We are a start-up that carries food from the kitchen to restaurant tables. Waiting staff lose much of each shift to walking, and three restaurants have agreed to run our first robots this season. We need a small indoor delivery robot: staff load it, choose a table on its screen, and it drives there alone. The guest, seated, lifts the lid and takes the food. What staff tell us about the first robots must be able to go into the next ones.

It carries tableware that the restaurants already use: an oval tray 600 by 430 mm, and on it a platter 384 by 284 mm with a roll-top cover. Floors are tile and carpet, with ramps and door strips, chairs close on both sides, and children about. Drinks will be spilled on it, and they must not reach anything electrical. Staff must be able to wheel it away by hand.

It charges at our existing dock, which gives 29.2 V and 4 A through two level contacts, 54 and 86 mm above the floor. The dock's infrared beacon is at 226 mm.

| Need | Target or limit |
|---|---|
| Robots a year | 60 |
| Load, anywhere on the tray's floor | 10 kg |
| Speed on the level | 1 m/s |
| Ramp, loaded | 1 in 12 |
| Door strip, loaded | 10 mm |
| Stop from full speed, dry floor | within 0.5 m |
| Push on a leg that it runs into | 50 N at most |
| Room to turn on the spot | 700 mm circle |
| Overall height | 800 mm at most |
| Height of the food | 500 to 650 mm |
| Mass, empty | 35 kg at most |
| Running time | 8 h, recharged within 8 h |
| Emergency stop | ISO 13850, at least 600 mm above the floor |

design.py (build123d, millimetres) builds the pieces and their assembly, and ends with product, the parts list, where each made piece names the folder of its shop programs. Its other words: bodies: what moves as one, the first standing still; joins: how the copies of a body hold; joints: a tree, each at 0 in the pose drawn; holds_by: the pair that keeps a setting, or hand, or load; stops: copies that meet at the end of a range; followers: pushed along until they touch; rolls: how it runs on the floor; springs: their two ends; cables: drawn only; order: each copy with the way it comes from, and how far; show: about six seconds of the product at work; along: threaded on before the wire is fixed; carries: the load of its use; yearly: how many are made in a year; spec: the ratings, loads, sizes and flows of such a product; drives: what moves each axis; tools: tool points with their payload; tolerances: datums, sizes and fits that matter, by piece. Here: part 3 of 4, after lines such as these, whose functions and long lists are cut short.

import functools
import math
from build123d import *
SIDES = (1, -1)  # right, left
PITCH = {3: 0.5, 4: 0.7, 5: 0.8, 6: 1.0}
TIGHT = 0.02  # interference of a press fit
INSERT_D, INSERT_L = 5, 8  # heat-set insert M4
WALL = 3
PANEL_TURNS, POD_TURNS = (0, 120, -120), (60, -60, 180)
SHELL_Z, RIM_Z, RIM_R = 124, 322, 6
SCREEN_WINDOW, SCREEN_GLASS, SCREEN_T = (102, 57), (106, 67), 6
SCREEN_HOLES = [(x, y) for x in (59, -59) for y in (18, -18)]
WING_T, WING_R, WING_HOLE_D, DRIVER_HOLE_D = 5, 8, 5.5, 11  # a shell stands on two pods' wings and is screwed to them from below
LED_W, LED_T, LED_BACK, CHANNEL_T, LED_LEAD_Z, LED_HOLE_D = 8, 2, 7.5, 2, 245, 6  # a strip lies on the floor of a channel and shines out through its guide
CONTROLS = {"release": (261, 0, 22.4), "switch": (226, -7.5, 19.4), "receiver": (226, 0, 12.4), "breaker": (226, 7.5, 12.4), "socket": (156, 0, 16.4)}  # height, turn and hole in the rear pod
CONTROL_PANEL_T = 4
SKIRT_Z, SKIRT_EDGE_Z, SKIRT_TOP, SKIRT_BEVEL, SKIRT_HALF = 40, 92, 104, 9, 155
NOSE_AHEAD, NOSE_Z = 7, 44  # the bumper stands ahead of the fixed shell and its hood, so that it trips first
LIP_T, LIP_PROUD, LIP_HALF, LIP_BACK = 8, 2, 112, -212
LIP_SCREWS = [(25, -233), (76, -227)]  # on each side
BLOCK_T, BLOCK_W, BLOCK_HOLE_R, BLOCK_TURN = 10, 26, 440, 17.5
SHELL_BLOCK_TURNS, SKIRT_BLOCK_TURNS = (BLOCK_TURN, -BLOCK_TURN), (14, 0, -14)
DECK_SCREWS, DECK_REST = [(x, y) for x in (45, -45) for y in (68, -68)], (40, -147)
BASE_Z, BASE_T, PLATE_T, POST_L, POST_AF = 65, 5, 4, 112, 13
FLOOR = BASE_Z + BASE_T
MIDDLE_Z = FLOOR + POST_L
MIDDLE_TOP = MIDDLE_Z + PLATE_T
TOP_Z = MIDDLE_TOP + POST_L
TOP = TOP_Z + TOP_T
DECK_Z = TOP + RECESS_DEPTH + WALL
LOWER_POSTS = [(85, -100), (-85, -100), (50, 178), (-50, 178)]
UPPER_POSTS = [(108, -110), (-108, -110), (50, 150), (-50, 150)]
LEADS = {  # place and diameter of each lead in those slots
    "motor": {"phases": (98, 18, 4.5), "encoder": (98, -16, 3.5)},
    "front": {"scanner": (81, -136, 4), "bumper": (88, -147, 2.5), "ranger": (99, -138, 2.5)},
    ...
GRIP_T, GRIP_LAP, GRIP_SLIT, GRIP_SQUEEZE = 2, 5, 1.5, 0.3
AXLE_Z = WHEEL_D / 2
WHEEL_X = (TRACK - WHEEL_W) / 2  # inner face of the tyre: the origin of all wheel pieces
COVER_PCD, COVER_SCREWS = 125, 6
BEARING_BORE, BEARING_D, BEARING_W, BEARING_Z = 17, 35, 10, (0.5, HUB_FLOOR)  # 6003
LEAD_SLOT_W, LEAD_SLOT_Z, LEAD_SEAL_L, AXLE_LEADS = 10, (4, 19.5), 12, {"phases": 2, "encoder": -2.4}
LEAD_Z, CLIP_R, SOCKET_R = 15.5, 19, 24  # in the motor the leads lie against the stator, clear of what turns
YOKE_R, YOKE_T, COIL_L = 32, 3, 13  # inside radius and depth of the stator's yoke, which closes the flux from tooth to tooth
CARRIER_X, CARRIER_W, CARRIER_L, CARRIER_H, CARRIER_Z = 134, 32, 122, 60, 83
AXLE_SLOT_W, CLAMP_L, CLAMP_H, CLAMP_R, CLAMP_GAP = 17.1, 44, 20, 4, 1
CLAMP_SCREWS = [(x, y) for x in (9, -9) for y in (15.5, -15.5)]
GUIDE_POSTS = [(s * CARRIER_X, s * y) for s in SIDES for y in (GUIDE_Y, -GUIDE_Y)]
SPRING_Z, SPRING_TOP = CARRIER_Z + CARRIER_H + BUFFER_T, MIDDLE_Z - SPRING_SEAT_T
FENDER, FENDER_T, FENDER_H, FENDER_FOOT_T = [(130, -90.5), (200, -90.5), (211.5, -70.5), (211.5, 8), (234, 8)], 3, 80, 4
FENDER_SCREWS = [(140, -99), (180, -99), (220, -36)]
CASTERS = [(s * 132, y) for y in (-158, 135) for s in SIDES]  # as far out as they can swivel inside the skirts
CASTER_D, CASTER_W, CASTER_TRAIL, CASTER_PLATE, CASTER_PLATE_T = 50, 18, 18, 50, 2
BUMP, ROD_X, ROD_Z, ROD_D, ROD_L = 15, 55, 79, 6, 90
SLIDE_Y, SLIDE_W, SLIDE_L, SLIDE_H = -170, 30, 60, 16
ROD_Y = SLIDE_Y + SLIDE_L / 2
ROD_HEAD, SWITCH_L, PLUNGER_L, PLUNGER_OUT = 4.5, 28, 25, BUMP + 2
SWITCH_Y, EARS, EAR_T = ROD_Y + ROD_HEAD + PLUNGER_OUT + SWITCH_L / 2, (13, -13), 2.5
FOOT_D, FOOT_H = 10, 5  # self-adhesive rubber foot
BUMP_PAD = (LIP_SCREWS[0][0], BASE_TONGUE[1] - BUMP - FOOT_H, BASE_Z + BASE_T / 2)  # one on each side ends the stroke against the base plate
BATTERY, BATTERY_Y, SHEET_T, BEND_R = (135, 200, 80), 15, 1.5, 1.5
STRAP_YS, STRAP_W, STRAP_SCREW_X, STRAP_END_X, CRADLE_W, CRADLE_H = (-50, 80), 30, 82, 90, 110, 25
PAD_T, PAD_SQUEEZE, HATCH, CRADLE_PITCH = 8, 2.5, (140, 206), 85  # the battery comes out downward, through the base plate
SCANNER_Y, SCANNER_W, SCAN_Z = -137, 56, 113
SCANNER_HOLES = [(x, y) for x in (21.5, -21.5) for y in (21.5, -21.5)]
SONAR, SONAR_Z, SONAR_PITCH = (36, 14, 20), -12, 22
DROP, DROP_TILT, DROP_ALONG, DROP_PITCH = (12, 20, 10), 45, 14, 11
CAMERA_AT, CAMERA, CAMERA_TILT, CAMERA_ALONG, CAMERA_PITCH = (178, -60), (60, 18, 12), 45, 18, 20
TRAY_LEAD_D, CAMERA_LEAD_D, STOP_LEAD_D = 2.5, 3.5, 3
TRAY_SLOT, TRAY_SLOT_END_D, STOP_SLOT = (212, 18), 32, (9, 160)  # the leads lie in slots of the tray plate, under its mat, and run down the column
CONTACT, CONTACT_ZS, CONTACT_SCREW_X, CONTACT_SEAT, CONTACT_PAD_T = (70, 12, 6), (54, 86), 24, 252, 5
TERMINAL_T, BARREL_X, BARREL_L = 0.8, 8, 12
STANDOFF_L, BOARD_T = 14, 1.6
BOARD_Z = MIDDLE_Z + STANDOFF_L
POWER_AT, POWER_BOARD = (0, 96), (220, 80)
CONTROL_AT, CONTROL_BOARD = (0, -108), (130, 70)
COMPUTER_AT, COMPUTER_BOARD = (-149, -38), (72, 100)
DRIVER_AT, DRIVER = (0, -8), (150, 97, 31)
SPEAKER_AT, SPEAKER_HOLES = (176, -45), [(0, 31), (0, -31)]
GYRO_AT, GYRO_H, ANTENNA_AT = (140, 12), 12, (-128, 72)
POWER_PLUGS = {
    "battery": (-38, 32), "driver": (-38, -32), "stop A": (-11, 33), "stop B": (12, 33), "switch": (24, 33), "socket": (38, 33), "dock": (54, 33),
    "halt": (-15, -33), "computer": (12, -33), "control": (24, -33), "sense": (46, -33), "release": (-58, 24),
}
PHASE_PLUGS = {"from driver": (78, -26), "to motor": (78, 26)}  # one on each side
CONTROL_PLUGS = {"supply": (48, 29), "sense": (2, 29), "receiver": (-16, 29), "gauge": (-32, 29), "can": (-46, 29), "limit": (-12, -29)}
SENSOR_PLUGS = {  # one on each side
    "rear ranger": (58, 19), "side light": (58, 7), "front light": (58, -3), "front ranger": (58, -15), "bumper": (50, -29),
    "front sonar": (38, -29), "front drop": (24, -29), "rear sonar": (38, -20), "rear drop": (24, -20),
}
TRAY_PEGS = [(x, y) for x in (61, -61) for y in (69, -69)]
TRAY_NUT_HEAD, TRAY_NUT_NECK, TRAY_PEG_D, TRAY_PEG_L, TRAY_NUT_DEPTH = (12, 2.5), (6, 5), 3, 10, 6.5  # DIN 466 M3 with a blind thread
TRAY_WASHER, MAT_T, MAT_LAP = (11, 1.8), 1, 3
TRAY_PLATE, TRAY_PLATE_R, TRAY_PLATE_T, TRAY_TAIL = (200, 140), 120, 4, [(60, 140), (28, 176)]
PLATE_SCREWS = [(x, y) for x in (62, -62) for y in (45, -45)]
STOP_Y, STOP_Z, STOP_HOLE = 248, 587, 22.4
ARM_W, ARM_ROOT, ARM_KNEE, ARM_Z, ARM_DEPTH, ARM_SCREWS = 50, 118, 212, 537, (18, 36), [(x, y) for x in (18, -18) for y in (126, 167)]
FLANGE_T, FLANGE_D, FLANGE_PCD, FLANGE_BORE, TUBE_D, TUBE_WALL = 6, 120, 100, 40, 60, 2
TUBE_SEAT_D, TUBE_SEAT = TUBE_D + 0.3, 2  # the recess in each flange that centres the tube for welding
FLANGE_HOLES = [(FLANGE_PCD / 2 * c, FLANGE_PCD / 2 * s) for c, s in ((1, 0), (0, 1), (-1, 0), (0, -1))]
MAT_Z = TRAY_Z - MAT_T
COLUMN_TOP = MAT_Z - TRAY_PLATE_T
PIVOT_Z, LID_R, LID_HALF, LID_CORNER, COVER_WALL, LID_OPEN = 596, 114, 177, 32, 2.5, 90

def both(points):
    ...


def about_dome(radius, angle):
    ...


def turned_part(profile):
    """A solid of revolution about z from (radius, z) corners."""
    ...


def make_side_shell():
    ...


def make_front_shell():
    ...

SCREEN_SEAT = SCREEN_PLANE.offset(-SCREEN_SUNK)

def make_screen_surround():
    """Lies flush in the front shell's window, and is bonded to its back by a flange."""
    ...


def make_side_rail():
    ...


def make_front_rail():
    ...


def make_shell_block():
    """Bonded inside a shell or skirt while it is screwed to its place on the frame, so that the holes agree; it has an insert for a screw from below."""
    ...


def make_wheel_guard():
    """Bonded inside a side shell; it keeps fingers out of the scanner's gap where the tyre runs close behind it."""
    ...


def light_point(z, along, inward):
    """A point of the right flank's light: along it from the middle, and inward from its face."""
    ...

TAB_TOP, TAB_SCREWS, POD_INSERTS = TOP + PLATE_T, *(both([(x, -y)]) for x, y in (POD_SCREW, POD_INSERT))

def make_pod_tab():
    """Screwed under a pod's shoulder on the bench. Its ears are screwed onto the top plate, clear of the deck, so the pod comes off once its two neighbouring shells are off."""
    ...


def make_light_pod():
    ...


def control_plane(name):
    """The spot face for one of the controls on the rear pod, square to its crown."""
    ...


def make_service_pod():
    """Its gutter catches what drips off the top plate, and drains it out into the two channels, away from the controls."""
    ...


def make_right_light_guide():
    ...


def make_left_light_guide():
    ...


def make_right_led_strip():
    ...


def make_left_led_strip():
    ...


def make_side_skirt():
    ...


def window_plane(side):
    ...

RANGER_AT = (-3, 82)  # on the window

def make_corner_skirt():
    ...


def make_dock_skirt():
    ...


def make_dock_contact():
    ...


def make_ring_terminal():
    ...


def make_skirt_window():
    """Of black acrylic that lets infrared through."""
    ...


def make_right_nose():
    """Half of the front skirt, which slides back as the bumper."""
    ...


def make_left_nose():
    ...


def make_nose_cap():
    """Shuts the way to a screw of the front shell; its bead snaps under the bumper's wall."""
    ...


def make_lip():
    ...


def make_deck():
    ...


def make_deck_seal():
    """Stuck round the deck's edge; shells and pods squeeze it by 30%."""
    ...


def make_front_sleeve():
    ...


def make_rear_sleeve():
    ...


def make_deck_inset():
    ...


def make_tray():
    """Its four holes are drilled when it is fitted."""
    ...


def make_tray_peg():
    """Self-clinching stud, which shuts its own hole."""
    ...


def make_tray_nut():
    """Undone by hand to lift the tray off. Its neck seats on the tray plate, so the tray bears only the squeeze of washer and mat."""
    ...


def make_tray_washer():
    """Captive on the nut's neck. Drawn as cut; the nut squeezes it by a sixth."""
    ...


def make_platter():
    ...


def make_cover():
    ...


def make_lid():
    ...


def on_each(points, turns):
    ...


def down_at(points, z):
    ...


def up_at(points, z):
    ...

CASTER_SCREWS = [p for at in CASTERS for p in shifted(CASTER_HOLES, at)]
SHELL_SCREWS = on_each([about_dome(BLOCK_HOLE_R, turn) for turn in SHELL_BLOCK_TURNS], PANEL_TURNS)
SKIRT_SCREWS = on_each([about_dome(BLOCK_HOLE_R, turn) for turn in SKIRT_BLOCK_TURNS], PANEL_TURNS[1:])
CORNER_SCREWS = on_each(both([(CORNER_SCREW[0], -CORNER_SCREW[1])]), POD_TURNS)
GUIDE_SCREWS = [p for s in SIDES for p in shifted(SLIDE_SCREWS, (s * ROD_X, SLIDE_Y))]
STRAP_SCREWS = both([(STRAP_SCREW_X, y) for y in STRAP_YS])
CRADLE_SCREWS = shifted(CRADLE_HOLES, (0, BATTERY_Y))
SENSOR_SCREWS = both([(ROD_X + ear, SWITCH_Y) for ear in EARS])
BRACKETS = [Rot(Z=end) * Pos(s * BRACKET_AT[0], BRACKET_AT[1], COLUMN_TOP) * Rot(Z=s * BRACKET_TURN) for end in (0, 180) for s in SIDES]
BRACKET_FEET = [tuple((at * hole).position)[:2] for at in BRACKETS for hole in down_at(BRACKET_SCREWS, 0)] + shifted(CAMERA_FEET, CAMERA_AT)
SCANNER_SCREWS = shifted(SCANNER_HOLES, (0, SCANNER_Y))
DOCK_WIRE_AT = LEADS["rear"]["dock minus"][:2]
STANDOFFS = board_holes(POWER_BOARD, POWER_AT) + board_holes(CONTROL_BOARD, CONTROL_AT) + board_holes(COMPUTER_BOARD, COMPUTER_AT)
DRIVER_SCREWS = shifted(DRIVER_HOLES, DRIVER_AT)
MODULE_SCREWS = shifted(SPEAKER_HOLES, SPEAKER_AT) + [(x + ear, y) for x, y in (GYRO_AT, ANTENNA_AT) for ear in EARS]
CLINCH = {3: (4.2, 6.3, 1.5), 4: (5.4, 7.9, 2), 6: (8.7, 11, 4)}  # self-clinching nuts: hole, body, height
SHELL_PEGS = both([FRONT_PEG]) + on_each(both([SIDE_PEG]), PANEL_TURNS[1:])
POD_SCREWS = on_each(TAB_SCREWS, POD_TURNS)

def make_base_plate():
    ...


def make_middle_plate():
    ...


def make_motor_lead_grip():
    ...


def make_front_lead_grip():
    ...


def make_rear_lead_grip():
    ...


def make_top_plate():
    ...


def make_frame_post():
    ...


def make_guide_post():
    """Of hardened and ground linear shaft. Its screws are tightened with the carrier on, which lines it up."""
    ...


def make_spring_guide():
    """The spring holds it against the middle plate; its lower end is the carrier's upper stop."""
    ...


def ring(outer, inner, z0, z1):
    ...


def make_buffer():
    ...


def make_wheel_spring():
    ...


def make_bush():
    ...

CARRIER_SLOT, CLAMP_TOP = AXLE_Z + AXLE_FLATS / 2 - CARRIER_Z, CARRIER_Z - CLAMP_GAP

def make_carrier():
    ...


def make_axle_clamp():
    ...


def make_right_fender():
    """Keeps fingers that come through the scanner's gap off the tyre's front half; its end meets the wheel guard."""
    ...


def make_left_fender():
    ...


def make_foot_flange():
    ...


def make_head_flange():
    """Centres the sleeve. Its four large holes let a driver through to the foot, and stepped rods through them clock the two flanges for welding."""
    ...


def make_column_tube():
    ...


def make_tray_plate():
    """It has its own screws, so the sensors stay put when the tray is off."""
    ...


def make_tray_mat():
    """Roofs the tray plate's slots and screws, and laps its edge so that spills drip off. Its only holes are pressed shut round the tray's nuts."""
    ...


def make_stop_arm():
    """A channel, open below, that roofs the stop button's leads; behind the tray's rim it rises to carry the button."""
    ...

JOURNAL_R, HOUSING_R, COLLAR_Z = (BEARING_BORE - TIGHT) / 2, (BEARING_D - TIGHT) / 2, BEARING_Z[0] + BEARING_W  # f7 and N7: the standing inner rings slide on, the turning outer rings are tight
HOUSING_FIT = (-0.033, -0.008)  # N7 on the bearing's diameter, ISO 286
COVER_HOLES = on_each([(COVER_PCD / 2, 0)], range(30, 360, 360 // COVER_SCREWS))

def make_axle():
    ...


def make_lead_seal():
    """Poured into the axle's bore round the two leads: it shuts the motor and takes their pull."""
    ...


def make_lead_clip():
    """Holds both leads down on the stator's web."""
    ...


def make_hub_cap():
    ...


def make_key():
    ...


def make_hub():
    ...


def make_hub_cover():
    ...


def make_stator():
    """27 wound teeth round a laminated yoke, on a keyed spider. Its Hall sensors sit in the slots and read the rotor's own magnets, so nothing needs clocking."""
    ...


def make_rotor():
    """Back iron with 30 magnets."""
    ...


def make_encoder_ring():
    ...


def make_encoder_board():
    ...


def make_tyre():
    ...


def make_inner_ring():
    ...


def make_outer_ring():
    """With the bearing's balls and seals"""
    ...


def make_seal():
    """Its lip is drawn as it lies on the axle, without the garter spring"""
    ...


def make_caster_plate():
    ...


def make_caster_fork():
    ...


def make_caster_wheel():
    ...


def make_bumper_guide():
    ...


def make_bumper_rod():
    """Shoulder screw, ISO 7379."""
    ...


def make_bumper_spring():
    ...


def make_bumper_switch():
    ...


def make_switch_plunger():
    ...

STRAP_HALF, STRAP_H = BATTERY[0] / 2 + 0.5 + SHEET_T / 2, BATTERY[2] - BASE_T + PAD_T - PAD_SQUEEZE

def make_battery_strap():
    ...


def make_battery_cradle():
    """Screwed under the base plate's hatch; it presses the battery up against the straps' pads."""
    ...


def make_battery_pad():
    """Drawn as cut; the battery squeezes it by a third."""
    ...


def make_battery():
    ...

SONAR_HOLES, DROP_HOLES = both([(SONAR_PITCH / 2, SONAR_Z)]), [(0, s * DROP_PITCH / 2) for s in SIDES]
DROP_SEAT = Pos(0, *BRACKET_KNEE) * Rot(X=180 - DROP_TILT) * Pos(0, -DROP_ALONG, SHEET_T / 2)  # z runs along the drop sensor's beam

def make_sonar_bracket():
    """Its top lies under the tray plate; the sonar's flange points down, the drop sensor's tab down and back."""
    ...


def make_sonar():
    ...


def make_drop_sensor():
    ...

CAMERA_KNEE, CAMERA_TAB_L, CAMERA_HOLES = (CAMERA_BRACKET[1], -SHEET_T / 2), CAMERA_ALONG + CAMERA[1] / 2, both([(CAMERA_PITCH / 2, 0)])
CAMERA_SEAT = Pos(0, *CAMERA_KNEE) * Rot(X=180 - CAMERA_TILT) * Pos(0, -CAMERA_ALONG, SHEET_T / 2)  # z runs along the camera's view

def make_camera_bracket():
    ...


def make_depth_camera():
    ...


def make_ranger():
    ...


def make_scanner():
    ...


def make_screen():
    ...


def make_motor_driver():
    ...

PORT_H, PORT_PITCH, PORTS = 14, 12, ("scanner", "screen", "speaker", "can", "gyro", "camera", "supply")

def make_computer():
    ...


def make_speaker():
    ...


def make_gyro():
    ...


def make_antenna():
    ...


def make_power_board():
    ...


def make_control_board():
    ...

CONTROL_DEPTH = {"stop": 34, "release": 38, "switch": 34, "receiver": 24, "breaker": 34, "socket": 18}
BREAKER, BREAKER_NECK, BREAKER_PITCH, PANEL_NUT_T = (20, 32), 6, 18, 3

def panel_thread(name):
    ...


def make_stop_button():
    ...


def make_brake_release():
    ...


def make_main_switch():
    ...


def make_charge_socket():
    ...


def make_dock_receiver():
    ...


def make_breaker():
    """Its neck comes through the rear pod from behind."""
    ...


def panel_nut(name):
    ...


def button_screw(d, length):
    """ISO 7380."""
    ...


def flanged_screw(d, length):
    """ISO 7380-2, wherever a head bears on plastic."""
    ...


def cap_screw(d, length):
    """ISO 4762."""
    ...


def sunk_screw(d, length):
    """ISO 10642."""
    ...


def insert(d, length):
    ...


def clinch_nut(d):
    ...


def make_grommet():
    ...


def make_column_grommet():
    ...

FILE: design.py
def make_rubber_foot():
    return turned_part([(0, 0), (FOOT_D / 2, 0), (FOOT_D / 2 - 0.8, -FOOT_H), (0, -FOOT_H)])


def make_standoff():
    return ring(CLINCH[3][0], 3, 0, STANDOFF_L)


# Places


WHEELS = [Rot(Z=turn) * Pos(WHEEL_X, 0, AXLE_Z) * Rot(Y=90) for turn in (0, 180)]
CARRIERS = [Rot(Z=turn) * Pos(X=CARRIER_X) for turn in (0, 180)]
SIDE_PANELS, LIGHT_PODS, REAR_POD = [Rot(Z=a) for a in PANEL_TURNS[1:]], [Rot(Z=a) for a in POD_TURNS[:2]], Rot(Z=POD_TURNS[2])
RODS = [Pos(s * ROD_X, ROD_Y, ROD_Z) * Rot(X=-90) for s in SIDES]
RANGER_FLANKS = [*zip(LIGHT_PODS, (-1, 1)), *[(REAR_POD, s) for s in (-1, 1)]]  # right and left, in front and behind
RANGERS = [pod * window_plane(s).location * Pos(s * RANGER_AT[0], RANGER_AT[1]) for pod, s in RANGER_FLANKS]
CONTACTS = [REAR_POD * Plane.XZ.offset(CONTACT_SEAT).location * Pos(Y=z) for z in CONTACT_ZS]
CONTROL_PLACES = {name: REAR_POD * control_plane(name).location for name in CONTROLS} | {"stop": Pos(0, STOP_Y, STOP_Z)}
CAMERA_MOUNT = Pos(*CAMERA_AT, COLUMN_TOP)
BOARD_TOP = BOARD_Z + BOARD_T
GRIPS = [Pos(Z=MIDDLE_TOP), Pos(Z=MIDDLE_TOP + GRIP_T) * Rot(Y=180)]  # the left one is turned over


def blocks(panels, turns, z):
    return [panel * Pos(*about_dome(BLOCK_HOLE_R, turn), z) * Rot(Z=turn) for panel in panels for turn in turns]


BLOCKS = blocks([Location(), *SIDE_PANELS], SHELL_BLOCK_TURNS, SHELL_Z + WING_T) + blocks(SIDE_PANELS, SKIRT_BLOCK_TURNS, FLOOR)


if __name__ == "__main__":
    side_shell, side_skirt, side_rail, shell_block = make_side_shell(), make_side_skirt(), make_side_rail(), make_shell_block()
    light_pod, pod_tab, corner_skirt, skirt_window, dock_contact = make_light_pod(), make_pod_tab(), make_corner_skirt(), make_skirt_window(), make_dock_contact()
    right_guide, left_guide, right_strip, left_strip = make_right_light_guide(), make_left_light_guide(), make_right_led_strip(), make_left_led_strip()
    frame_post, guide_post, buffer, wheel_spring, bush = make_frame_post(), make_guide_post(), make_buffer(), make_wheel_spring(), make_bush()
    carrier, axle_clamp, axle, key, stator, encoder_board = make_carrier(), make_axle_clamp(), make_axle(), make_key(), make_stator(), make_encoder_board()
    hub, hub_cover, rotor, encoder_ring, tyre, seal = make_hub(), make_hub_cover(), make_rotor(), make_encoder_ring(), make_tyre(), make_seal()
    inner_ring, outer_ring, caster_plate, caster_fork, caster_wheel = make_inner_ring(), make_outer_ring(), make_caster_plate(), make_caster_fork(), make_caster_wheel()
    bumper_guide, bumper_rod, bumper_spring, bumper_switch, plunger = make_bumper_guide(), make_bumper_rod(), make_bumper_spring(), make_bumper_switch(), make_switch_plunger()
    strap, pad, sonar_bracket, sonar, drop_sensor, ranger, standoff = make_battery_strap(), make_battery_pad(), make_sonar_bracket(), make_sonar(), make_drop_sensor(), make_ranger(), make_standoff()
    clamp_screw, shell_peg, column_screw, top_screw, rim_screw = cap_screw(5, 30), cap_screw(4, 6), cap_screw(6, 16), sunk_screw(6, 16), sunk_screw(4, 10)
    motor_grip, front_grip, lead_seal, wheel_guard, ring_terminal, rubber_foot = make_motor_lead_grip(), make_front_lead_grip(), make_lead_seal(), make_wheel_guard(), make_ring_terminal(), make_rubber_foot()
    spring_guide, lead_clip, hub_cap, nose_cap, tab_screw = make_spring_guide(), make_lead_clip(), make_hub_cap(), make_nose_cap(), sunk_screw(4, 12)
    insert_m3, insert_m4, insert_m5, clinch_m3, clinch_m4, clinch_m6 = insert(3, 4), insert(4, INSERT_L), insert(5, 10), clinch_nut(3), clinch_nut(4), clinch_nut(6)
    tray_peg, tray_nut, tray_washer, plate_screw, arm_screw = make_tray_peg(), make_tray_nut(), make_tray_washer(), sunk_screw(4, 12), sunk_screw(4, 12)
    assembly = Compound(children=[
        Pos(Z=BASE_Z) * make_base_plate(),  # Base plate
        Pos(*DOCK_WIRE_AT, BASE_Z) * make_grommet(),  # Grommet
        Pos(Z=MIDDLE_Z) * make_middle_plate(),  # Middle plate
        *[at * motor_grip for at in GRIPS],  # Motor lead grip
        *[at * front_grip for at in GRIPS],  # Front lead grip
        GRIPS[0] * make_rear_lead_grip(),  # Rear lead grip
        Pos(Z=TOP_Z) * make_top_plate(),  # Top plate
        Pos(Z=TOP_Z) * make_column_grommet(),  # Column grommet
        *[at * shell_peg for at in down_at(SHELL_PEGS, TOP)],  # Shell peg
        *[at * frame_post for at in down_at(LOWER_POSTS, FLOOR) + down_at(UPPER_POSTS, MIDDLE_TOP)],  # Frame post
        *[at * button_screw(6, 16) for at in up_at(LOWER_POSTS + GUIDE_POSTS, BASE_Z) + down_at(LOWER_POSTS + GUIDE_POSTS, MIDDLE_TOP) + up_at(UPPER_POSTS, MIDDLE_Z)],  # Post screw
        *[at * top_screw for at in down_at(UPPER_POSTS, TOP)],  # Top screw
        *[at * guide_post for at in down_at(GUIDE_POSTS, FLOOR)],  # Guide post
        *[at * buffer for at in down_at(GUIDE_POSTS, FLOOR) + down_at(GUIDE_POSTS, CARRIER_Z + CARRIER_H)],  # Buffer
        *[at * wheel_spring for at in down_at(GUIDE_POSTS, SPRING_Z)],  # Wheel spring
        *[at * spring_guide for at in down_at(GUIDE_POSTS, MIDDLE_Z)],  # Spring guide
        *[at * bush for at in down_at(GUIDE_POSTS, CARRIER_Z)],  # Bush
        *[at * Pos(Z=CARRIER_Z) * carrier for at in CARRIERS],  # Carrier
        *[at * Pos(Z=CLAMP_TOP) * axle_clamp for at in CARRIERS],  # Axle clamp
        *[at * hole * clamp_screw for at in CARRIERS for hole in up_at(CLAMP_SCREWS, CLAMP_TOP - CLAMP_H)],  # Clamp screw
        *[at * axle for at in WHEELS],  # Axle
        *[at * lead_seal for at in WHEELS],  # Lead seal
        *[at * lead_clip for at in WHEELS],  # Lead clip
        *[at * key for at in WHEELS],  # Key
        *[at * stator for at in WHEELS],  # Stator
        *[at * encoder_board for at in WHEELS],  # Encoder board
        *[at * Pos(Z=z) * inner_ring for at in WHEELS for z in BEARING_Z],  # Bearing inner ring
        *[at * Pos(Z=z) * outer_ring for at in WHEELS for z in BEARING_Z],  # Bearing outer ring
        *[at * hub for at in WHEELS],  # Hub
        *[at * hub_cover for at in WHEELS],  # Hub cover
        *[at * hub_cap for at in WHEELS],  # Hub cap
        *[at * hole * button_screw(4, 12) for at in WHEELS for hole in up_at(COVER_HOLES, 0)],  # Hub screw
        *[at * rotor for at in WHEELS],  # Rotor
        *[at * encoder_ring for at in WHEELS],  # Encoder ring
        *[at * seal for at in WHEELS],  # Axle seal
        *[at * tyre for at in WHEELS],  # Tyre
        Pos(Z=FLOOR) * make_right_fender(),  # Right fender
        Pos(Z=FLOOR) * make_left_fender(),  # Left fender
        *[at * flanged_screw(4, 8) for at in down_at(both(FENDER_SCREWS), FLOOR + FENDER_FOOT_T)],  # Fender screw
        *[at * caster_plate for at in down_at(CASTERS, 0)],  # Caster plate

        *[at * caster_fork for at in down_at(CASTERS, 0)],  # Caster fork
        *[at * caster_wheel for at in down_at(CASTERS, 0)],  # Caster wheel
        *[at * button_screw(5, 8) for at in up_at(CASTER_SCREWS, BASE_Z - CASTER_PLATE_T)],  # Caster screw
        Location() * make_right_nose(),  # Right nose
        Location() * make_left_nose(),  # Left nose
        *[at * nose_cap for at in down_at(SHELL_SCREWS[:2], SKIRT_TOP)],  # Nose cap
        *[at * Rot(X=90) * rubber_foot for at in down_at(both([BUMP_PAD[:2]]), BUMP_PAD[2])],  # Bumper pad
        Pos(Z=NOSE_Z - LIP_T) * make_lip(),  # Lip
        *[at * insert_m4 for at in up_at(both(LIP_SCREWS), NOSE_Z)],  # Lip insert
        *[at * flanged_screw(4, 16) for at in up_at(both(LIP_SCREWS), NOSE_Z - LIP_T)],  # Lip screw
        *[at * Pos(Z=-ROD_L) * insert_m5 for at in RODS],  # Rod insert
        *[at * bumper_rod for at in RODS],  # Bumper rod
        *[at * Pos(Z=-ROD_L) * bumper_spring for at in RODS],  # Bumper spring
        *[at * bumper_guide for at in down_at(both([(ROD_X, SLIDE_Y)]), FLOOR)],  # Bumper guide
        *[at * flanged_screw(4, 20) for at in down_at(GUIDE_SCREWS, FLOOR + SLIDE_H)],  # Guide screw
        *[at * bumper_switch for at in down_at(both([(ROD_X, SWITCH_Y)]), FLOOR)],  # Bumper switch
        *[at * Pos(Z=ROD_HEAD) * plunger for at in RODS],  # Switch plunger
        *[at * button_screw(3, 6) for at in down_at(SENSOR_SCREWS, FLOOR + EAR_T)],  # Sensor screw
        Pos(0, SCANNER_Y, FLOOR) * make_scanner(),  # Scanner
        *[at * button_screw(3, 10) for at in up_at(SCANNER_SCREWS, BASE_Z)],  # Scanner screw
        Pos(0, BATTERY_Y, BASE_Z - SHEET_T) * make_battery_cradle(),  # Battery cradle
        *[at * button_screw(4, 6) for at in up_at(CRADLE_SCREWS, BASE_Z - SHEET_T)],  # Cradle screw
        Pos(0, BATTERY_Y, BASE_Z) * make_battery(),  # Battery
        *[Pos(0, y, FLOOR) * strap for y in STRAP_YS],  # Battery strap
        *[Pos(0, y, FLOOR + STRAP_H - PAD_T) * pad for y in STRAP_YS],  # Battery pad
        *[at * button_screw(4, 6) for at in down_at(STRAP_SCREWS, FLOOR + SHEET_T)],  # Strap screw
        *[at * standoff for at in down_at(STANDOFFS, MIDDLE_Z)],  # Standoff
        Pos(*POWER_AT, BOARD_Z) * make_power_board(),  # Power board
        Pos(*CONTROL_AT, BOARD_Z) * make_control_board(),  # Control board
        Pos(*COMPUTER_AT, BOARD_Z) * make_computer(),  # Computer
        *[at * button_screw(3, 6) for at in down_at(STANDOFFS, BOARD_TOP)],  # Board screw
        Pos(*DRIVER_AT, MIDDLE_TOP) * make_motor_driver(),  # Motor driver
        *[at * clinch_m4 for at in up_at(DRIVER_SCREWS, MIDDLE_Z)],  # Driver nut
        *[at * button_screw(4, 10) for at in down_at(DRIVER_SCREWS, MIDDLE_TOP + 3)],  # Driver screw
        Pos(*SPEAKER_AT, MIDDLE_TOP) * make_speaker(),  # Speaker
        Pos(*GYRO_AT, MIDDLE_TOP) * make_gyro(),  # Gyro
        Pos(*ANTENNA_AT, MIDDLE_TOP) * make_antenna(),  # Antenna
        *[at * clinch_m3 for at in up_at(MODULE_SCREWS, MIDDLE_Z)],  # Module nut
        *[at * button_screw(3, 10) for at in down_at(MODULE_SCREWS, MIDDLE_TOP + EAR_T)],  # Module screw
        *[at * side_skirt for at in SIDE_PANELS],  # Side skirt
        *[at * shell_block for at in BLOCKS],  # Shell block
        *[at * Rot(X=180) * insert_m4 for at in BLOCKS],  # Block insert
        *[at * button_screw(4, 12) for at in up_at(SKIRT_SCREWS, BASE_Z)],  # Skirt screw
        *[at * corner_skirt for at in LIGHT_PODS],  # Corner skirt
        *[at * window_plane(s).location * skirt_window for at in [*LIGHT_PODS, REAR_POD] for s in SIDES],  # Skirt window
        *[at * ranger for at in RANGERS],  # Ranger
        REAR_POD * make_dock_skirt(),  # Dock skirt
        *[at * dock_contact for at in CONTACTS],  # Dock contact
        *[at * hole * flanged_screw(4, 10) for at in CONTACTS for hole in up_at(both([(CONTACT_SCREW_X, 0)]), -CONTACT_PAD_T)],  # Contact screw
        *[at * ring_terminal for at in CONTACTS],  # Ring terminal
        *[at * Pos(Z=-TERMINAL_T) * Rot(X=180) * button_screw(4, 6) for at in CONTACTS],  # Terminal screw
        *[at * insert_m4 for at in up_at(CORNER_SCREWS, FLOOR)],  # Corner insert
        *[at * button_screw(4, 12) for at in up_at(CORNER_SCREWS, BASE_Z)],  # Corner screw
        *[at * light_pod for at in LIGHT_PODS],  # Light pod
        *[at * right_guide for at in LIGHT_PODS],  # Right light guide
        *[at * left_guide for at in LIGHT_PODS],  # Left light guide
        *[at * right_strip for at in LIGHT_PODS],  # Right LED strip
        *[at * left_strip for at in LIGHT_PODS],  # Left LED strip
        REAR_POD * make_service_pod(),  # Service pod
        *[Rot(Z=turn) * Pos(Z=TOP) * pod_tab for turn in POD_TURNS],  # Pod tab
        *[at * insert_m4 for at in up_at(on_each(POD_INSERTS, POD_TURNS), TAB_TOP)],  # Pod insert
        *[at * tab_screw for at in up_at(on_each(POD_INSERTS, POD_TURNS), TOP)],  # Tab screw
        CONTROL_PLACES["release"] * make_brake_release(),  # Brake release
        CONTROL_PLACES["release"] * Pos(Z=-CONTROL_PANEL_T) * panel_nut("release"),  # Brake release nut
        CONTROL_PLACES["switch"] * make_main_switch(),  # Main switch
        CONTROL_PLACES["switch"] * Pos(Z=-CONTROL_PANEL_T) * panel_nut("switch"),  # Main switch nut
        CONTROL_PLACES["receiver"] * make_dock_receiver(),  # Dock receiver
        CONTROL_PLACES["receiver"] * Pos(Z=-CONTROL_PANEL_T) * panel_nut("receiver"),  # Dock receiver nut
        CONTROL_PLACES["breaker"] * make_breaker(),  # Breaker
        CONTROL_PLACES["breaker"] * Pos(Z=PANEL_NUT_T) * panel_nut("breaker"),  # Breaker nut
        CONTROL_PLACES["socket"] * make_charge_socket(),  # Charge socket
        CONTROL_PLACES["socket"] * Pos(Z=-CONTROL_PANEL_T) * panel_nut("socket"),  # Charge socket nut
        Location() * make_front_shell(),  # Front shell
        Pos(Z=TOP) * make_front_rail(),  # Front rail
        Location() * make_screen_surround(),  # Screen surround
        SCREEN_SEAT.location * make_screen(),  # Screen
        *[SCREEN_SEAT.location * at * insert_m3 for at in up_at(SCREEN_HOLES, -SCREEN_T)],  # Screen insert
        *[SCREEN_SEAT.location * at * button_screw(3, 6) for at in up_at(SCREEN_HOLES, -SCREEN_T - 2)],  # Screen screw
        *[at * side_shell for at in SIDE_PANELS],  # Side shell
        *[at * Pos(Z=TOP) * side_rail for at in SIDE_PANELS],  # Side rail
        *[at * wheel_guard for at in SIDE_PANELS],  # Wheel guard
        *[at * flanged_screw(4, 12) for at in up_at(SHELL_SCREWS, SHELL_Z)],  # Shell screw
        *[at * rim_screw for at in down_at(POD_SCREWS, TAB_TOP)],  # Rim screw
        Location() * make_deck(),  # Deck
        Pos(Z=DECK_Z - WALL) * make_deck_seal(),  # Deck seal
        *[at * rubber_foot for at in down_at(on_each(both([DECK_REST]), PANEL_TURNS), DECK_Z - WALL)],  # Deck rest
        *[at * flanged_screw(4, 8) for at in down_at(DECK_SCREWS, TOP + WALL)],  # Deck screw
        Pos(Z=TOP + WALL) * make_deck_inset(),  # Deck inset
        Pos(Z=TOP) * make_foot_flange(),  # Foot flange
        Pos(Z=TOP + FLANGE_T - TUBE_SEAT) * make_column_tube(),  # Column tube
        Pos(Z=COLUMN_TOP - FLANGE_T) * make_head_flange(),  # Head flange
        *[at * clinch_m6 for at in up_at(FLANGE_HOLES, TOP_Z)],  # Column nut
        *[at * column_screw for at in down_at(FLANGE_HOLES, TOP + FLANGE_T)],  # Column screw
        Location() * make_front_sleeve(),  # Front sleeve
        Location() * make_rear_sleeve(),  # Rear sleeve
        Pos(Z=COLUMN_TOP) * make_tray_plate(),  # Tray plate
        *[at * plate_screw for at in down_at(PLATE_SCREWS, MAT_Z)],  # Plate screw
        *[at * tray_peg for at in down_at(TRAY_PEGS, COLUMN_TOP)],  # Tray peg
        Location() * make_stop_arm(),  # Stop arm
        *[at * insert_m4 for at in down_at(ARM_SCREWS, COLUMN_TOP)],  # Arm insert
        *[at * arm_screw for at in down_at(ARM_SCREWS, MAT_Z)],  # Arm screw
        CONTROL_PLACES["stop"] * make_stop_button(),  # Stop button
        CONTROL_PLACES["stop"] * Pos(Z=-CONTROL_PANEL_T) * panel_nut("stop"),  # Stop button nut
        CAMERA_MOUNT * make_camera_bracket(),  # Camera bracket
        CAMERA_MOUNT * CAMERA_SEAT * make_depth_camera(),  # Depth camera
        *[CAMERA_MOUNT * CAMERA_SEAT * hole * button_screw(3, 6) for hole in up_at(CAMERA_HOLES, -SHEET_T)],  # Camera screw
        *[at * sonar_bracket for at in BRACKETS],  # Sonar bracket
        *[at * button_screw(3, 5) for at in up_at(BRACKET_FEET, COLUMN_TOP - SHEET_T)],  # Bracket screw
        *[at * sonar for at in BRACKETS],  # Sonar
        *[at * Pos(x, SHEET_T, z) * Rot(X=-90) * button_screw(3, 6) for at in BRACKETS for x, z in SONAR_HOLES],  # Sonar screw
        *[at * DROP_SEAT * drop_sensor for at in BRACKETS],  # Drop sensor
        *[at * DROP_SEAT * hole * button_screw(3, 6) for at in BRACKETS for hole in up_at(DROP_HOLES, -SHEET_T)],  # Drop screw
        Pos(Z=MAT_Z) * make_tray_mat(),  # Tray mat
        Location() * make_tray(),  # Tray
        *[at * tray_washer for at in down_at(TRAY_PEGS, MAT_Z + TRAY_NUT_NECK[1] - TRAY_WASHER[1])],  # Tray washer
        *[at * tray_nut for at in down_at(TRAY_PEGS, MAT_Z)],  # Tray nut
        Location() * make_platter(),  # Platter
        Pos(Z=PIVOT_Z) * make_cover(),  # Cover
        Pos(Z=PIVOT_Z) * make_lid(),  # Lid
    ])


def made(name, material, finish, **more):
    return {name: {"folder": name.lower().replace(" ", "_"), "material": material, "finish": finish, **more}}


def bought(name, what, finish=None, material=None, grams=None, **more):
    return {name: {"bought": what, **{k: v for k, v in dict(finish=finish, material=material, grams=grams).items() if v}, **more}}


def thread(d, start, end, male=False, pitch=None):
    return {"male": male, "d": d, "pitch": pitch or PITCH[d], "from": list(start), "to": list(end)}


def control(name, key, what, finish, grams, neck=(0, -12)):
    d = panel_thread(key)
    nut = bought(f"{name} nut", what, "steel", "brass", round(d / 4), threads=[thread(d, (0, 0, 0), (0, 0, -PANEL_NUT_T), False, 1)])
    return {**bought(name, what, finish, "PA6", grams, threads=[thread(d, (0, 0, neck[0]), (0, 0, neck[1]), True, 1)]), **nut}


def flanged(name, d, length):
    return bought(name, f"flanged button head screw M{d} x {length}, stainless A2", "stainless steel", "stainless steel 304", threads=[thread(d, (0, 0, 0), (0, 0, -length), True)])


def copies(name, last, first=1):
    return [f"{name}-{k}" for k in range(first, last + 1)]


def share(name, k, each):
    """The copies of a piece that belong to the k-th wheel, pod or panel."""
    return copies(name, k * each, (k - 1) * each + 1)


def xyz(place, point=(0, 0, 0)):
    return tuple((place * Pos(*point)).position)


def way(place, direction):
    return tuple(Vector(xyz(place, direction)) - place.position)


def put(what, direction=(0, 0, 1), travel=30):
    return {"put": [what] if isinstance(what, str) else what, "from": list(direction), "travel": travel}


def group(name, first, *steps):
    return {"group": name, "steps": [{"put": [first]}, *steps]}


def cable(d, finish, corners, ends_on="chassis", moving=0):
    """A cable in straight runs whose corners are bends of 3.3 diameters; its last corners may move with another body."""
    points = [Vector(p) for p in corners]
    ways = [(b - a).normalized() for a, b in zip(points, points[1:])]
    path = [("chassis", points[0], ways[0])]
    for k, (p, a, b) in enumerate(zip(points[1:], ways, ways[1:]), 2):
        reach, body = 3.3 * d * math.tan(math.radians(a.get_angle(b)) / 2), ends_on if k > len(points) - moving else "chassis"
        path += [(body, p - a * reach, a), (body, p + b * reach, b)]
    path.append((ends_on, points[-1], ways[-1]))
    return {"d": d, "finish": finish, "through": [[body, [round(v, 2) for v in p], [round(v, 3) for v in w]] for body, p, w in path]}


def plug(name, side=1, pin=0):
    """Where a lead meets its board; pin is the distance of a single wire from its plug's middle."""
    if name in POWER_PLUGS | PHASE_PLUGS:
        x, y = (POWER_PLUGS | PHASE_PLUGS)[name]
        return (POWER_AT[0] + side * x + pin, POWER_AT[1] + y, BOARD_TOP)
    return control_plug(name, side, pin)


def control_plug(name, side=1, pin=0):
    x, y = (CONTROL_PLUGS | SENSOR_PLUGS)[name]
    return (CONTROL_AT[0] + side * x, CONTROL_AT[1] + y + pin, BOARD_TOP)


def port(name):
    return (COMPUTER_AT[0] + 25, COMPUTER_AT[1] + PORT_PITCH * (PORTS.index(name) - (len(PORTS) - 1) / 2), BOARD_TOP + PORT_H)


def gripped(name, finish, start, heights, end, side=1, **more):
    """A lead that runs upright through its grip in the middle plate, from the first height to the second."""
    x, y, d = next(leads[name] for leads in LEADS.values() if name in leads)
    return cable(d, finish, [*start, *[(side * x, y, z) for z in heights], *end], **more)


def rise(point, z):
    return [point, (point[0], point[1], z)]


def fall(point, z):
    return rise(point, z)[::-1]


def to_control(name, up=0):
    return [xyz(CONTROL_PLACES[name], (0, up, -CONTROL_DEPTH[name] - back)) for back in (18, 0)]


def from_battery(name):
    return [(LEADS["rear"][name][0], BATTERY_Y + BATTERY[1] / 2, 125)]


def to_light(pod, side, z):
    return [xyz(pod, (side * x, y, z)) for x, y in (light_point(z, 0, LED_BACK + back) for back in (22, 0))]


def to_contact(k):
    return [xyz(CONTACTS[k], (BARREL_X, 0, -BARREL_L - back)) for back in (20, 0)]


def to_ranger(k):
    pod, flank = RANGER_FLANKS[k]
    return [*fall(xyz(pod, (flank * 36, -206, RANGER_AT[1])), 140), xyz(RANGERS[k], (0, 0, -5))]


def motor_leads(side, wheel):
    """Each runs down through the middle plate, round a slack loop and along the axle's bore; the phases pass the power board's brake relay first."""

    def into_motor(name, finish, start, loop_x, end_r):
        y, loop_z = AXLE_LEADS[name], loop_x - WHEEL_X
        along = [xyz(wheel, point) for point in ((-34, y, loop_z), (0, y, loop_z), (0, y, LEAD_Z), (-end_r, y, LEAD_Z))]
        return gripped(name, finish, start, (start[-1][2], 150), along, side, ends_on=f"{HANDS[side]} carrier", moving=3)

    return [
        cable(4.5, "black PVC", [*rise((side * (DRIVER[0] / 2 - 5), DRIVER_AT[1] + 20, MIDDLE_TOP + 19), 228), *fall(plug("from driver", side), 228)]),
        into_motor("phases", "black PTFE", rise(plug("to motor", side), 236), 80, YOKE_R),
        into_motor("encoder", "grey PTFE", [(side * DRIVER[0] / 2, LEADS["motor"]["encoder"][1], MIDDLE_TOP + 16.5)], 89, SOCKET_R),
    ]


def tray_leads(k, at):
    """From a bracket's two sensors along the tray plate's slot and down the column."""
    s, rear = SIDES[k % 2], k > 1
    end, lane_z, side = Rot(Z=180 * rear), COLUMN_TOP + TRAY_PLATE_T / 2, -s if rear else s
    starts = {  # the way out of the sensor, the lane in the slot, and the corner under the slot's end
        "sonar": ([xyz(at, (-s * (SONAR[0] / 2 + out), -SONAR[1] / 2, SONAR_Z)) for out in (0, 15)], -6.5, (110, -5)),
        "drop": ([xyz(at * DROP_SEAT, (s * (DROP[0] / 2 + out), 0, DROP[2] / 2)) for out in (0, 11)], -3.5, (128, -8)),
    }
    leads = []
    for name, (start, lane, (x, below)) in starts.items():
        along = [xyz(end, (s * u, lane, z)) for u, z in ((x, COLUMN_TOP + below), (95, lane_z), (5, lane_z))]
        level = 276 - along[-1][1]
        leads.append(cable(TRAY_LEAD_D, "grey PVC", [*start, *along, (*along[-1][:2], level), *fall(plug(f"{'rear' if rear else 'front'} {name}", side), level)]))
    return leads


def camera_lead():
    """From the camera's back along the middle of the same slot."""
    start, lane_z = [xyz(CAMERA_MOUNT * CAMERA_SEAT, (7 - CAMERA[0] / 2, 0, -back)) for back in (0, 10)], COLUMN_TOP + TRAY_PLATE_T / 2
    x, _, z = start[-1]
    return cable(CAMERA_LEAD_D, "blue PVC", [*start, (x, 0, z), (124, 0, z), (95, 0, lane_z), (7, 0, lane_z), (7, 0, 254), *fall(port("camera"), 254)])


def stop_lead(channel, side):
    """Each contact of the stop button has a lead of its own, through the arm and down the column."""
    x, low, lane_z = side * (STOP_LEAD_D / 2 + 0.2), ARM_Z - ARM_DEPTH[1] + 8, COLUMN_TOP + TRAY_PLATE_T / 2
    run = [(STOP_Y, STOP_Z - CONTROL_DEPTH["stop"]), (STOP_Y, low), (ARM_KNEE - 10, low), (STOP_SLOT[1] - 28, lane_z), (3, lane_z), (3, 270)]
    return cable(STOP_LEAD_D, "yellow PVC", [*[(x, y, z) for y, z in run], *fall(plug(f"stop {channel}"), 270)])


def sensor_leads(k, s, pod):
    return [
        gripped("bumper", "grey PVC", rise(plug("bumper", s), 224), (224, 160), fall((s * ROD_X, SWITCH_Y, FLOOR + 16), 138), s),
        gripped("ranger", "grey PVC", rise(plug("front ranger", s), 214), (214, 160), to_ranger(k), s),
        gripped(f"{HANDS[s]} ranger", "grey PVC", rise(plug("rear ranger", s), 264), (264, 166), to_ranger(k + 2)),
        *[
            cable(1.6, finish, [*rise(plug(name, s, pin), LED_LEAD_Z + pin), (s * x, y, LED_LEAD_Z + pin), *to_light(pod, flank, LED_LEAD_Z + pin)])
            for name, flank, (x, y) in (("front light", -s, (105, -130)), ("side light", s, (130, -86)))
            for finish, pin in (("red PVC", -1.25 * s), ("black PVC", 1.25 * s))
        ],
    ]


def wheel_steps(k, at):
    inside, outside, bearings = way(at, (0, 0, -1)), way(at, (0, 0, 1)), [[f"Bearing {r} ring-{n}" for r in ("inner", "outer")] for n in (2 * k - 1, 2 * k)]
    return group(
        f"wheel {k}", f"Axle-{k}", put(f"Key-{k}"), put(f"Stator-{k}", outside), put(f"Lead clip-{k}", inside, 70), put(f"Encoder board-{k}", inside, 70),
        group(f"cover {k}", f"Hub cover-{k}", put(bearings[0], outside), put(f"Axle seal-{k}", inside), put(f"Encoder ring-{k}", outside)), put(f"@cover {k}", inside, 60),
        group(f"hub {k}", f"Hub-{k}", put(bearings[1], inside, 50), put(f"Rotor-{k}", inside, 40), put(f"Tyre-{k}", outside, 55)), put(f"@hub {k}", outside, 55), put(share("Hub screw", k, COVER_SCREWS), inside),
        put(f"Hub cap-{k}", outside, 10), {"put": [f"Lead seal-{k}"], "in_place": "poured"},
    )


def block_steps(panel, at):
    numbers = PANEL_BLOCKS[panel]
    return put([f"Shell block-{n}" for n in numbers], way(at, BEHIND)), put([f"Block insert-{n}" for n in numbers], BELOW, 10)


def tab_steps(k):
    return put(share("Pod insert", k, 2), BELOW, 10), put(f"Pod tab-{k}", BELOW, 10), put(share("Tab screw", k, 2), BELOW, 15)


def light_steps(k, at):
    out = Vector(light_point(200, 0, -1)) - Vector(light_point(200, 0, 0))
    lights = [put(f"{hand} {name}-{k}", way(at, (s * out.X, out.Y, 0)), 15) for hand, s in (("Right", 1), ("Left", -1)) for name in ("LED strip", "light guide")]
    return group(f"pod {k}", f"Light pod-{k}", *tab_steps(k), *lights)


def ranger_steps(k, window):
    face = way(RANGERS[k - 1], (0, 0, 1))
    return group(f"ranger {k}", f"Skirt window-{window}", put(f"Ranger-{k}", tuple(-v for v in face), 10)), put(f"@ranger {k}", face, 12)


def bracket_steps(k, at):
    beam = Vector(way(at * DROP_SEAT, (0, 0, 1)))
    sensors = put(f"Sonar-{k}", way(at, AHEAD)), put(share("Sonar screw", k, 2), way(at, BEHIND), 10), put(f"Drop sensor-{k}", tuple(beam), 8), put(share("Drop screw", k, 2), tuple(-beam), 10)
    return group(f"bracket {k}", f"Sonar bracket-{k}", *sensors), put(f"@bracket {k}", BELOW)


def corner_steps(k, at):
    blind, flank = ((1, 1), (4, -1))[k - 1]
    face = way(at * window_plane(flank).location, (0, 0, 1))
    return group(f"corner {k}", f"Corner skirt-{k}", put(share("Corner insert", k, 2), BELOW, 40), put(f"Skirt window-{blind}", face, 10), *ranger_steps(k, RANGER_WINDOWS[k]))


def control_steps(name, key, side=1):
    return put(f"{name}-1", way(CONTROL_PLACES[key], (0, 0, side)), 45), put(f"{name} nut-1", way(CONTROL_PLACES[key], (0, 0, -side)), 45)


def hung(name, at):
    """A shell or pod comes in level and drops into place."""
    return {"put": [name], "path": [[0, 0, 10], list(way(at, (0, -90, 0)))]}


BELOW, AHEAD, BEHIND, HANDS = (0, 0, -1), (0, -1, 0), (0, 1, 0), {1: "right", -1: "left"}
SCREEN_BACK, DRIVER_TOP = tuple(-SCREEN_SEAT.z_dir), MIDDLE_TOP + DRIVER[2]
PANEL_BLOCKS = {"Front shell-1": (1, 2), "Side shell-1": (3, 4), "Side shell-2": (5, 6), "Side skirt-1": (7, 8, 9), "Side skirt-2": (10, 11, 12)}
RANGER_WINDOWS = {1: 2, 2: 3, 3: 6, 4: 5}
LEAD_GRIPS = [*copies("Motor lead grip", 2), *copies("Front lead grip", 2), "Rear lead grip-1"]
WHITE, PAINTED, ALUMINIUM, ZINC = "#f0f1f3 plastic", "#f0f1f3 paint", "aluminium", "zinc steel"
MOTOR, CASTER = "frameless outrunner hub motor kit with Hall sensors, 24 V 100 W, 3 Nm rated, 8 Nm peak", "plate swivel caster 50 mm, 30 kg"
SWITCH, COVER = "door-type plunger switch 30 V 1 A, normally closed, opens at 1 mm of its 16 mm travel", "roll-top food cover 380 x 275"

product = {
    "name": "Restaurant tray robot",
    "yearly": 60,
    "pieces": {
        **made("Base plate", "mild steel S235", "black paint"),
        **made("Middle plate", "aluminium 5052-H32", ALUMINIUM),
        **made("Top plate", "aluminium 6061-T6", ALUMINIUM),
        **made("Frame post", "aluminium 6061-T6", ALUMINIUM),
        **made("Guide post", "hardened shaft steel", "steel"),
        **made("Buffer", "rubber NBR", "black rubber"),
        **made("Wheel spring", "spring steel", "steel"),
        **made("Carrier", "aluminium 6061-T6", ALUMINIUM),
        **made("Axle clamp", "aluminium 6061-T6", ALUMINIUM),
        **made("Axle", "steel C45", "blackened steel"),
        **made("Hub", "aluminium 6061-T6", ALUMINIUM),
        **made("Hub cover", "aluminium 6061-T6", ALUMINIUM),
        **made("Right nose", "PA12", PAINTED),
        **made("Left nose", "PA12", PAINTED),
        **made("Lip", "acetal (POM)", "black plastic"),
        **made("Bumper spring", "spring steel", "steel"),
        **made("Bumper guide", "acetal (POM)", "black plastic"),
        **made("Sonar bracket", "galvanised steel DX51D", ZINC),
        **made("Battery cradle", "galvanised steel DX51D", ZINC),
        **made("Battery strap", "galvanised steel DX51D", ZINC),
        **made("Battery pad", "foam", "black foam"),
        **made("Power board", "FR4", "green"),
        **made("Control board", "FR4", "green"),
        **made("Side skirt", "ABS", WHITE),
        **made("Shell block", "ABS", WHITE),
        **made("Corner skirt", "PA12", PAINTED),
        **made("Skirt window", "acrylic", "black plastic"),
        **made("Dock skirt", "PA12", PAINTED),
        **made("Dock contact", "brass C260", "nickel"),
        **made("Light pod", "PA12", PAINTED),
        **made("Right light guide", "resin", "#1f3cff plastic"),
        **made("Left light guide", "resin", "#1f3cff plastic"),
        **made("Service pod", "PA12", PAINTED),
        **made("Pod tab", "aluminium 5052-H32", ALUMINIUM),
        **made("Front shell", "ABS", WHITE),
        **made("Front rail", "ABS", WHITE),
        **made("Screen surround", "PA12", "#101214 paint"),
        **made("Side shell", "ABS", WHITE),
        **made("Side rail", "ABS", WHITE),
        **made("Deck", "ABS", "#d8dadc plastic"),
        **made("Deck inset", "ABS", "#cdcfd1 plastic"),
        **made("Foot flange", "aluminium 6061-T6", ALUMINIUM),
        **made("Column tube", "aluminium 6061-T6", ALUMINIUM),
        **made("Head flange", "aluminium 6061-T6", ALUMINIUM),
        **made("Front sleeve", "ABS", PAINTED),
        **made("Rear sleeve", "ABS", PAINTED),
        **made("Tray plate", "aluminium 5052-H32", ALUMINIUM),
        **made("Wheel guard", "ABS", "black plastic"),
        **made("Motor lead grip", "rubber NBR", "black rubber"),
        **made("Front lead grip", "rubber NBR", "black rubber"),
        **made("Rear lead grip", "rubber NBR", "black rubber"),
        **made("Spring guide", "acetal (POM)", "black plastic"),
        **made("Right fender", "PA12", "grey plastic"),
        **made("Left fender", "PA12", "grey plastic"),
        **made("Tray mat", "silicone", "#d8dadc plastic"),
        **made("Stop arm", "PA12", "#f7c600 paint"),
        **made("Camera bracket", "galvanised steel DX51D", ZINC),
        **bought("Stator", MOTOR, "copper", "steel", 780),
        **bought("Rotor", MOTOR, "steel", "steel", 320),
        **bought("Encoder board", "incremental magnetic ring encoder 1024 lines, 5 V", "green plastic", "FR4", 12),
        **bought("Encoder ring", "incremental magnetic ring encoder 1024 lines, 5 V", "dark grey plastic", "ferrite", 12),
        **bought("Bearing inner ring", "BEARING 6003"),
        **bought("Bearing outer ring", "BEARING 6003"),
        **bought("Axle seal", "radial lip seal 17 x 30 x 5", "black rubber", "rubber NBR", 4),
        **bought("Grommet", "cable grommet 6 x 12 for 5 mm plate", "black rubber", "rubber NBR", 1),
        **bought("Column grommet", "cable grommet 20 x 26 for 6 mm plate", "black rubber", "rubber NBR", 3),
        **bought("Hub cap", "ribbed blanking plug for an 18 mm hole", "black plastic", "LDPE", 1),
        **bought("Nose cap", "flat snap-in cover cap for an 11 mm hole", WHITE, "LDPE"),
        **bought("Lead clip", "self-adhesive cable saddle 9 x 6", "white plastic", "PA6", 1),
        **bought("Lead seal", "polyurethane potting compound", "black plastic", "polyurethane", 1),
        **bought("Ring terminal", "angled crimp ring terminal for a 4 mm stud", "tin", "copper", 1),
        **bought("Key", "parallel key DIN 6885 A 6 x 6 x 12", "steel", "steel", 3),
        **bought("Tyre", "solid non-marking tyre 165 x 45", "dark grey rubber", "rubber", 370),
        **bought("Bush", "sealed linear ball bush LM12LUU 12 x 21 x 57", "steel", "steel", 80),
        **bought("Caster plate", CASTER, ZINC, "steel", 75),
        **bought("Caster fork", CASTER, ZINC, "steel", 60),
        **bought("Caster wheel", CASTER, "grey plastic", "PA6", 55),
        **bought("Bumper rod", "shoulder screw ISO 7379 6 x 90 M5", "blackened steel", "steel", 23, threads=[thread(5, (0, 0, -ROD_L), (0, 0, -ROD_L - 9.5), True)]),
        **bought("Bumper switch", SWITCH, "black plastic", "PA6", 12),
        **bought("Switch plunger", SWITCH, "red plastic", "acetal", 1),
        **bought("Drop sensor", "narrow-beam infrared time-of-flight drop sensor, 2 m, 100 Hz, 5 V 0.1 W", "black plastic", "ABS", 5, threads=[thread(3, (x, y, 0), (x, y, 7)) for x, y in DROP_HOLES]),
        **bought("Sonar", "ultrasonic ranger 5 V 0.1 W", "black plastic", "ABS", 18, threads=[thread(3, (x, 0, z), (x, -7, z)) for x, z in SONAR_HOLES]),
        **bought("Depth camera", "stereo depth camera, 87 x 58 degrees, 0.2 to 3 m, 30 Hz, 5 V 1.5 W, USB", "black paint", "aluminium", 30, threads=[thread(3, (x, y, 0), (x, y, 7)) for x, y in CAMERA_HOLES]),
        **bought("Ranger", "infrared time-of-flight ranger 5 V 0.1 W", "black plastic", "ABS", 2),
        **bought("Scanner", "360 degree laser scanner 5 V 2 W, USB", "black plastic", "PC", 150, threads=[thread(3, (x, y, 0), (x, y, 7)) for x, y in SCANNER_HOLES]),
        **bought("Battery", "LiFePO4 battery pack 25.6 V 18 Ah with protection board, thermistor and CAN charge gauge, plugged at the pack", "#2a6fd0 plastic", "PVC", 3900),
        **bought("Motor driver", "two-channel hub servo driver 24 V 2 x 15 A, CAN, quick-stop and forward-limit inputs", "black paint", "aluminium", 430),
        **bought("Computer", "ARM single-board computer with heat sink and Wi-Fi, 24 V 6 W", "#24502c plastic", "FR4", 190),
        **bought("Speaker", "boxed speaker 4 ohm 3 W", "black plastic", "ABS", 55),
        **bought("Gyro", "gyroscope and accelerometer unit 5 V 0.3 W, USB", "black paint", "aluminium", 12),
        **bought("Antenna", "Wi-Fi stub antenna 2.4 GHz with coaxial lead", "black plastic", "ABS", 9),
        **bought("Screen", "4.3 inch touchscreen 5 V 1.5 W, USB", "#b4bce4 plastic", "glass", 95),
        **bought("Right LED strip", "flexible blue constant-current LED strip 24 V 1.5 W", "white plastic", "polyimide", 4),
        **bought("Left LED strip", "flexible blue constant-current LED strip 24 V 1.5 W", "white plastic", "polyimide", 4),
        **control("Stop button", "stop", "emergency stop button 22 mm, twist release, two positive-opening contacts 30 V 3 A, IP65", "red plastic", 45),

        **control("Brake release", "release", "rotary selector switch 22 mm, two break contacts and one make contact, 30 V 6 A", "black plastic", 45),
        **control("Main switch", "switch", "latching push switch 19 mm 30 V 5 A", "stainless steel", 22),
        **control("Dock receiver", "receiver", "infrared dock beacon receiver M12, 5 V 0.1 W", "black plastic", 10),
        **control("Breaker", "breaker", "push-pull circuit breaker 20 A, 32 V DC", "black plastic", 45, (BREAKER_NECK, -CONTROL_PANEL_T)),
        **control("Charge socket", "socket", "keyed charge socket GX16, 2 poles and a pilot pin, 30 V 5 A", "nickel", 14),
        **bought("Tray", "oval catering tray 600 x 430", "#e4e2c8 plastic", "PP", 480),
        **bought("Tray nut", "knurled cap nut DIN 466 M3 with a blind thread, stainless A2", "blackened steel", "stainless steel 304", 3, threads=[thread(TRAY_PEG_D, (0, 0, 0), (0, 0, TRAY_NUT_DEPTH))]),
        **bought("Tray washer", "food-grade sealing washer 6 x 11 x 1.8", "black rubber", "silicone"),
        **bought("Deck seal", "self-adhesive half-round EPDM sponge strip 3 x 1.4", "grey foam", "foam", 2),
        **bought("Platter", "melamine platter 384 x 284 with a beaded rim", "white plastic", "melamine", 750),
        **bought("Cover", COVER, "clear", "PC", 230),
        **bought("Lid", COVER, "clear", "PC", 250),
        # All screws are bought with a nylon locking patch, which their names leave out
        **{name: {"bought": what} for what, names in {
            "ISO7380 M3x5": ["Bracket screw"], "ISO7380 M3x6": ["Sensor screw", "Sonar screw", "Drop screw", "Camera screw", "Board screw", "Screen screw"], "ISO7380 M3x10": ["Scanner screw", "Module screw"],
            "ISO7380 M4x6": ["Strap screw", "Cradle screw", "Terminal screw"], "ISO7380 M4x10": ["Driver screw"], "ISO7380 M4x12": ["Hub screw", "Skirt screw", "Corner screw"],
            "ISO7380 M5x8": ["Caster screw"], "ISO7380 M6x16": ["Post screw"], "ISO4762 M4x6": ["Shell peg"], "ISO4762 M5x30": ["Clamp screw"], "ISO4762 M6x16": ["Column screw"],
            "ISO10642 M4x10": ["Rim screw"], "ISO10642 M4x12": ["Tab screw", "Plate screw", "Arm screw"], "ISO10642 M6x16": ["Top screw"], "INSERT M3x4": ["Screen insert"], "INSERT M4x8": ["Lip insert", "Corner insert", "Pod insert", "Block insert", "Arm insert"],
            "INSERT M5x10": ["Rod insert"], "CLINCH M3": ["Module nut"], "CLINCH M4": ["Driver nut"], "CLINCH M6": ["Column nut"], "STANDOFF M3x14": ["Standoff"], "STUD M3x10": ["Tray peg"], "FOOT 10x5": ["Deck rest", "Bumper pad"],
        }.items() for name in names},
        **flanged("Deck screw", 4, 8),
        **flanged("Fender screw", 4, 8),
        **flanged("Contact screw", 4, 10),
        **flanged("Shell screw", 4, 12),
        **flanged("Lip screw", 4, 16),
        **flanged("Guide screw", 4, 20),
    },
    "tolerances": {
        name: {"features": [{"at": [HOUSING_R, 0, z + BEARING_W / 2], "size": [round(limit + TIGHT, 3) for limit in HOUSING_FIT]}]} for name, z in zip(("Hub cover", "Hub"), BEARING_Z)
    },
    "bodies": {
        "chassis": ["Base plate-1"],
        **{f"{hand} carrier": [f"{name}-{k}" for name in ("Carrier", "Axle clamp", "Axle", "Lead seal", "Lead clip", "Key", "Stator", "Encoder board")] + share("Bush", k, 2) + share("Buffer", k + 2, 2) + share("Clamp screw", k, 4) + share("Bearing inner ring", k, 2) for k, hand in enumerate(HANDS.values(), 1)},
        **{f"{hand} wheel": [f"{name}-{k}" for name in ("Hub", "Hub cover", "Hub cap", "Rotor", "Encoder ring", "Axle seal", "Tyre")] + share("Hub screw", k, COVER_SCREWS) + share("Bearing outer ring", k, 2) for k, hand in enumerate(HANDS.values(), 1)},
        **{f"caster {part} {k}": [f"Caster {part}-{k}"] for k in range(1, 5) for part in ("fork", "wheel")},
        "bumper": ["Lip-1", "Right nose-1", "Left nose-1", *copies("Nose cap", 2), *copies("Bumper pad", 2), *copies("Lip insert", 4), *copies("Lip screw", 4), *copies("Rod insert", 2), *copies("Bumper rod", 2)],
        **{f"plunger {k}": [f"Switch plunger-{k}"] for k in (1, 2)},
        "lid": ["Lid-1"],
    },
    "joins": [
        ["Grommet-1", "Base plate-1", "snap"], ["Column grommet-1", "Top plate-1", "snap"], ["Nose cap-1", "Right nose-1", "snap"], ["Nose cap-2", "Left nose-1", "snap"],
        *[[buffer, "Base plate-1", "glue"] for buffer in copies("Buffer", 4)],
        *[[grip, "Middle plate-1", "glue"] for grip in LEAD_GRIPS],
        *[[rest, "Deck-1", "glue"] for rest in [*copies("Deck rest", 6), "Deck seal-1"]],
        ["Bumper pad-1", "Right nose-1", "glue"], ["Bumper pad-2", "Left nose-1", "glue"],
        *[[bush, f"Carrier-{k}", "glue"] for k in (1, 2) for bush in share("Bush", k, 2)],
        *[[f"{a}-{k}", f"{b}-{k}", how] for k in (1, 2) for a, b, how in (
            ("Stator", "Axle", "press"), ("Encoder board", "Stator", "glue"), ("Rotor", "Hub", "glue"), ("Tyre", "Hub", "glue"), ("Encoder ring", "Hub cover", "glue"), ("Axle seal", "Hub cover", "press"),
            ("Lead seal", "Axle", "glue"), ("Lead clip", "Stator", "glue"), ("Hub cap", "Hub", "press"), ("Wheel guard", "Side shell", "glue"),
            ("Battery pad", "Battery strap", "glue"), ("Side rail", "Side shell", "glue"), ("Right light guide", "Light pod", "glue"), ("Left light guide", "Light pod", "glue"),
            ("Right LED strip", "Light pod", "glue"), ("Left LED strip", "Light pod", "glue"))],
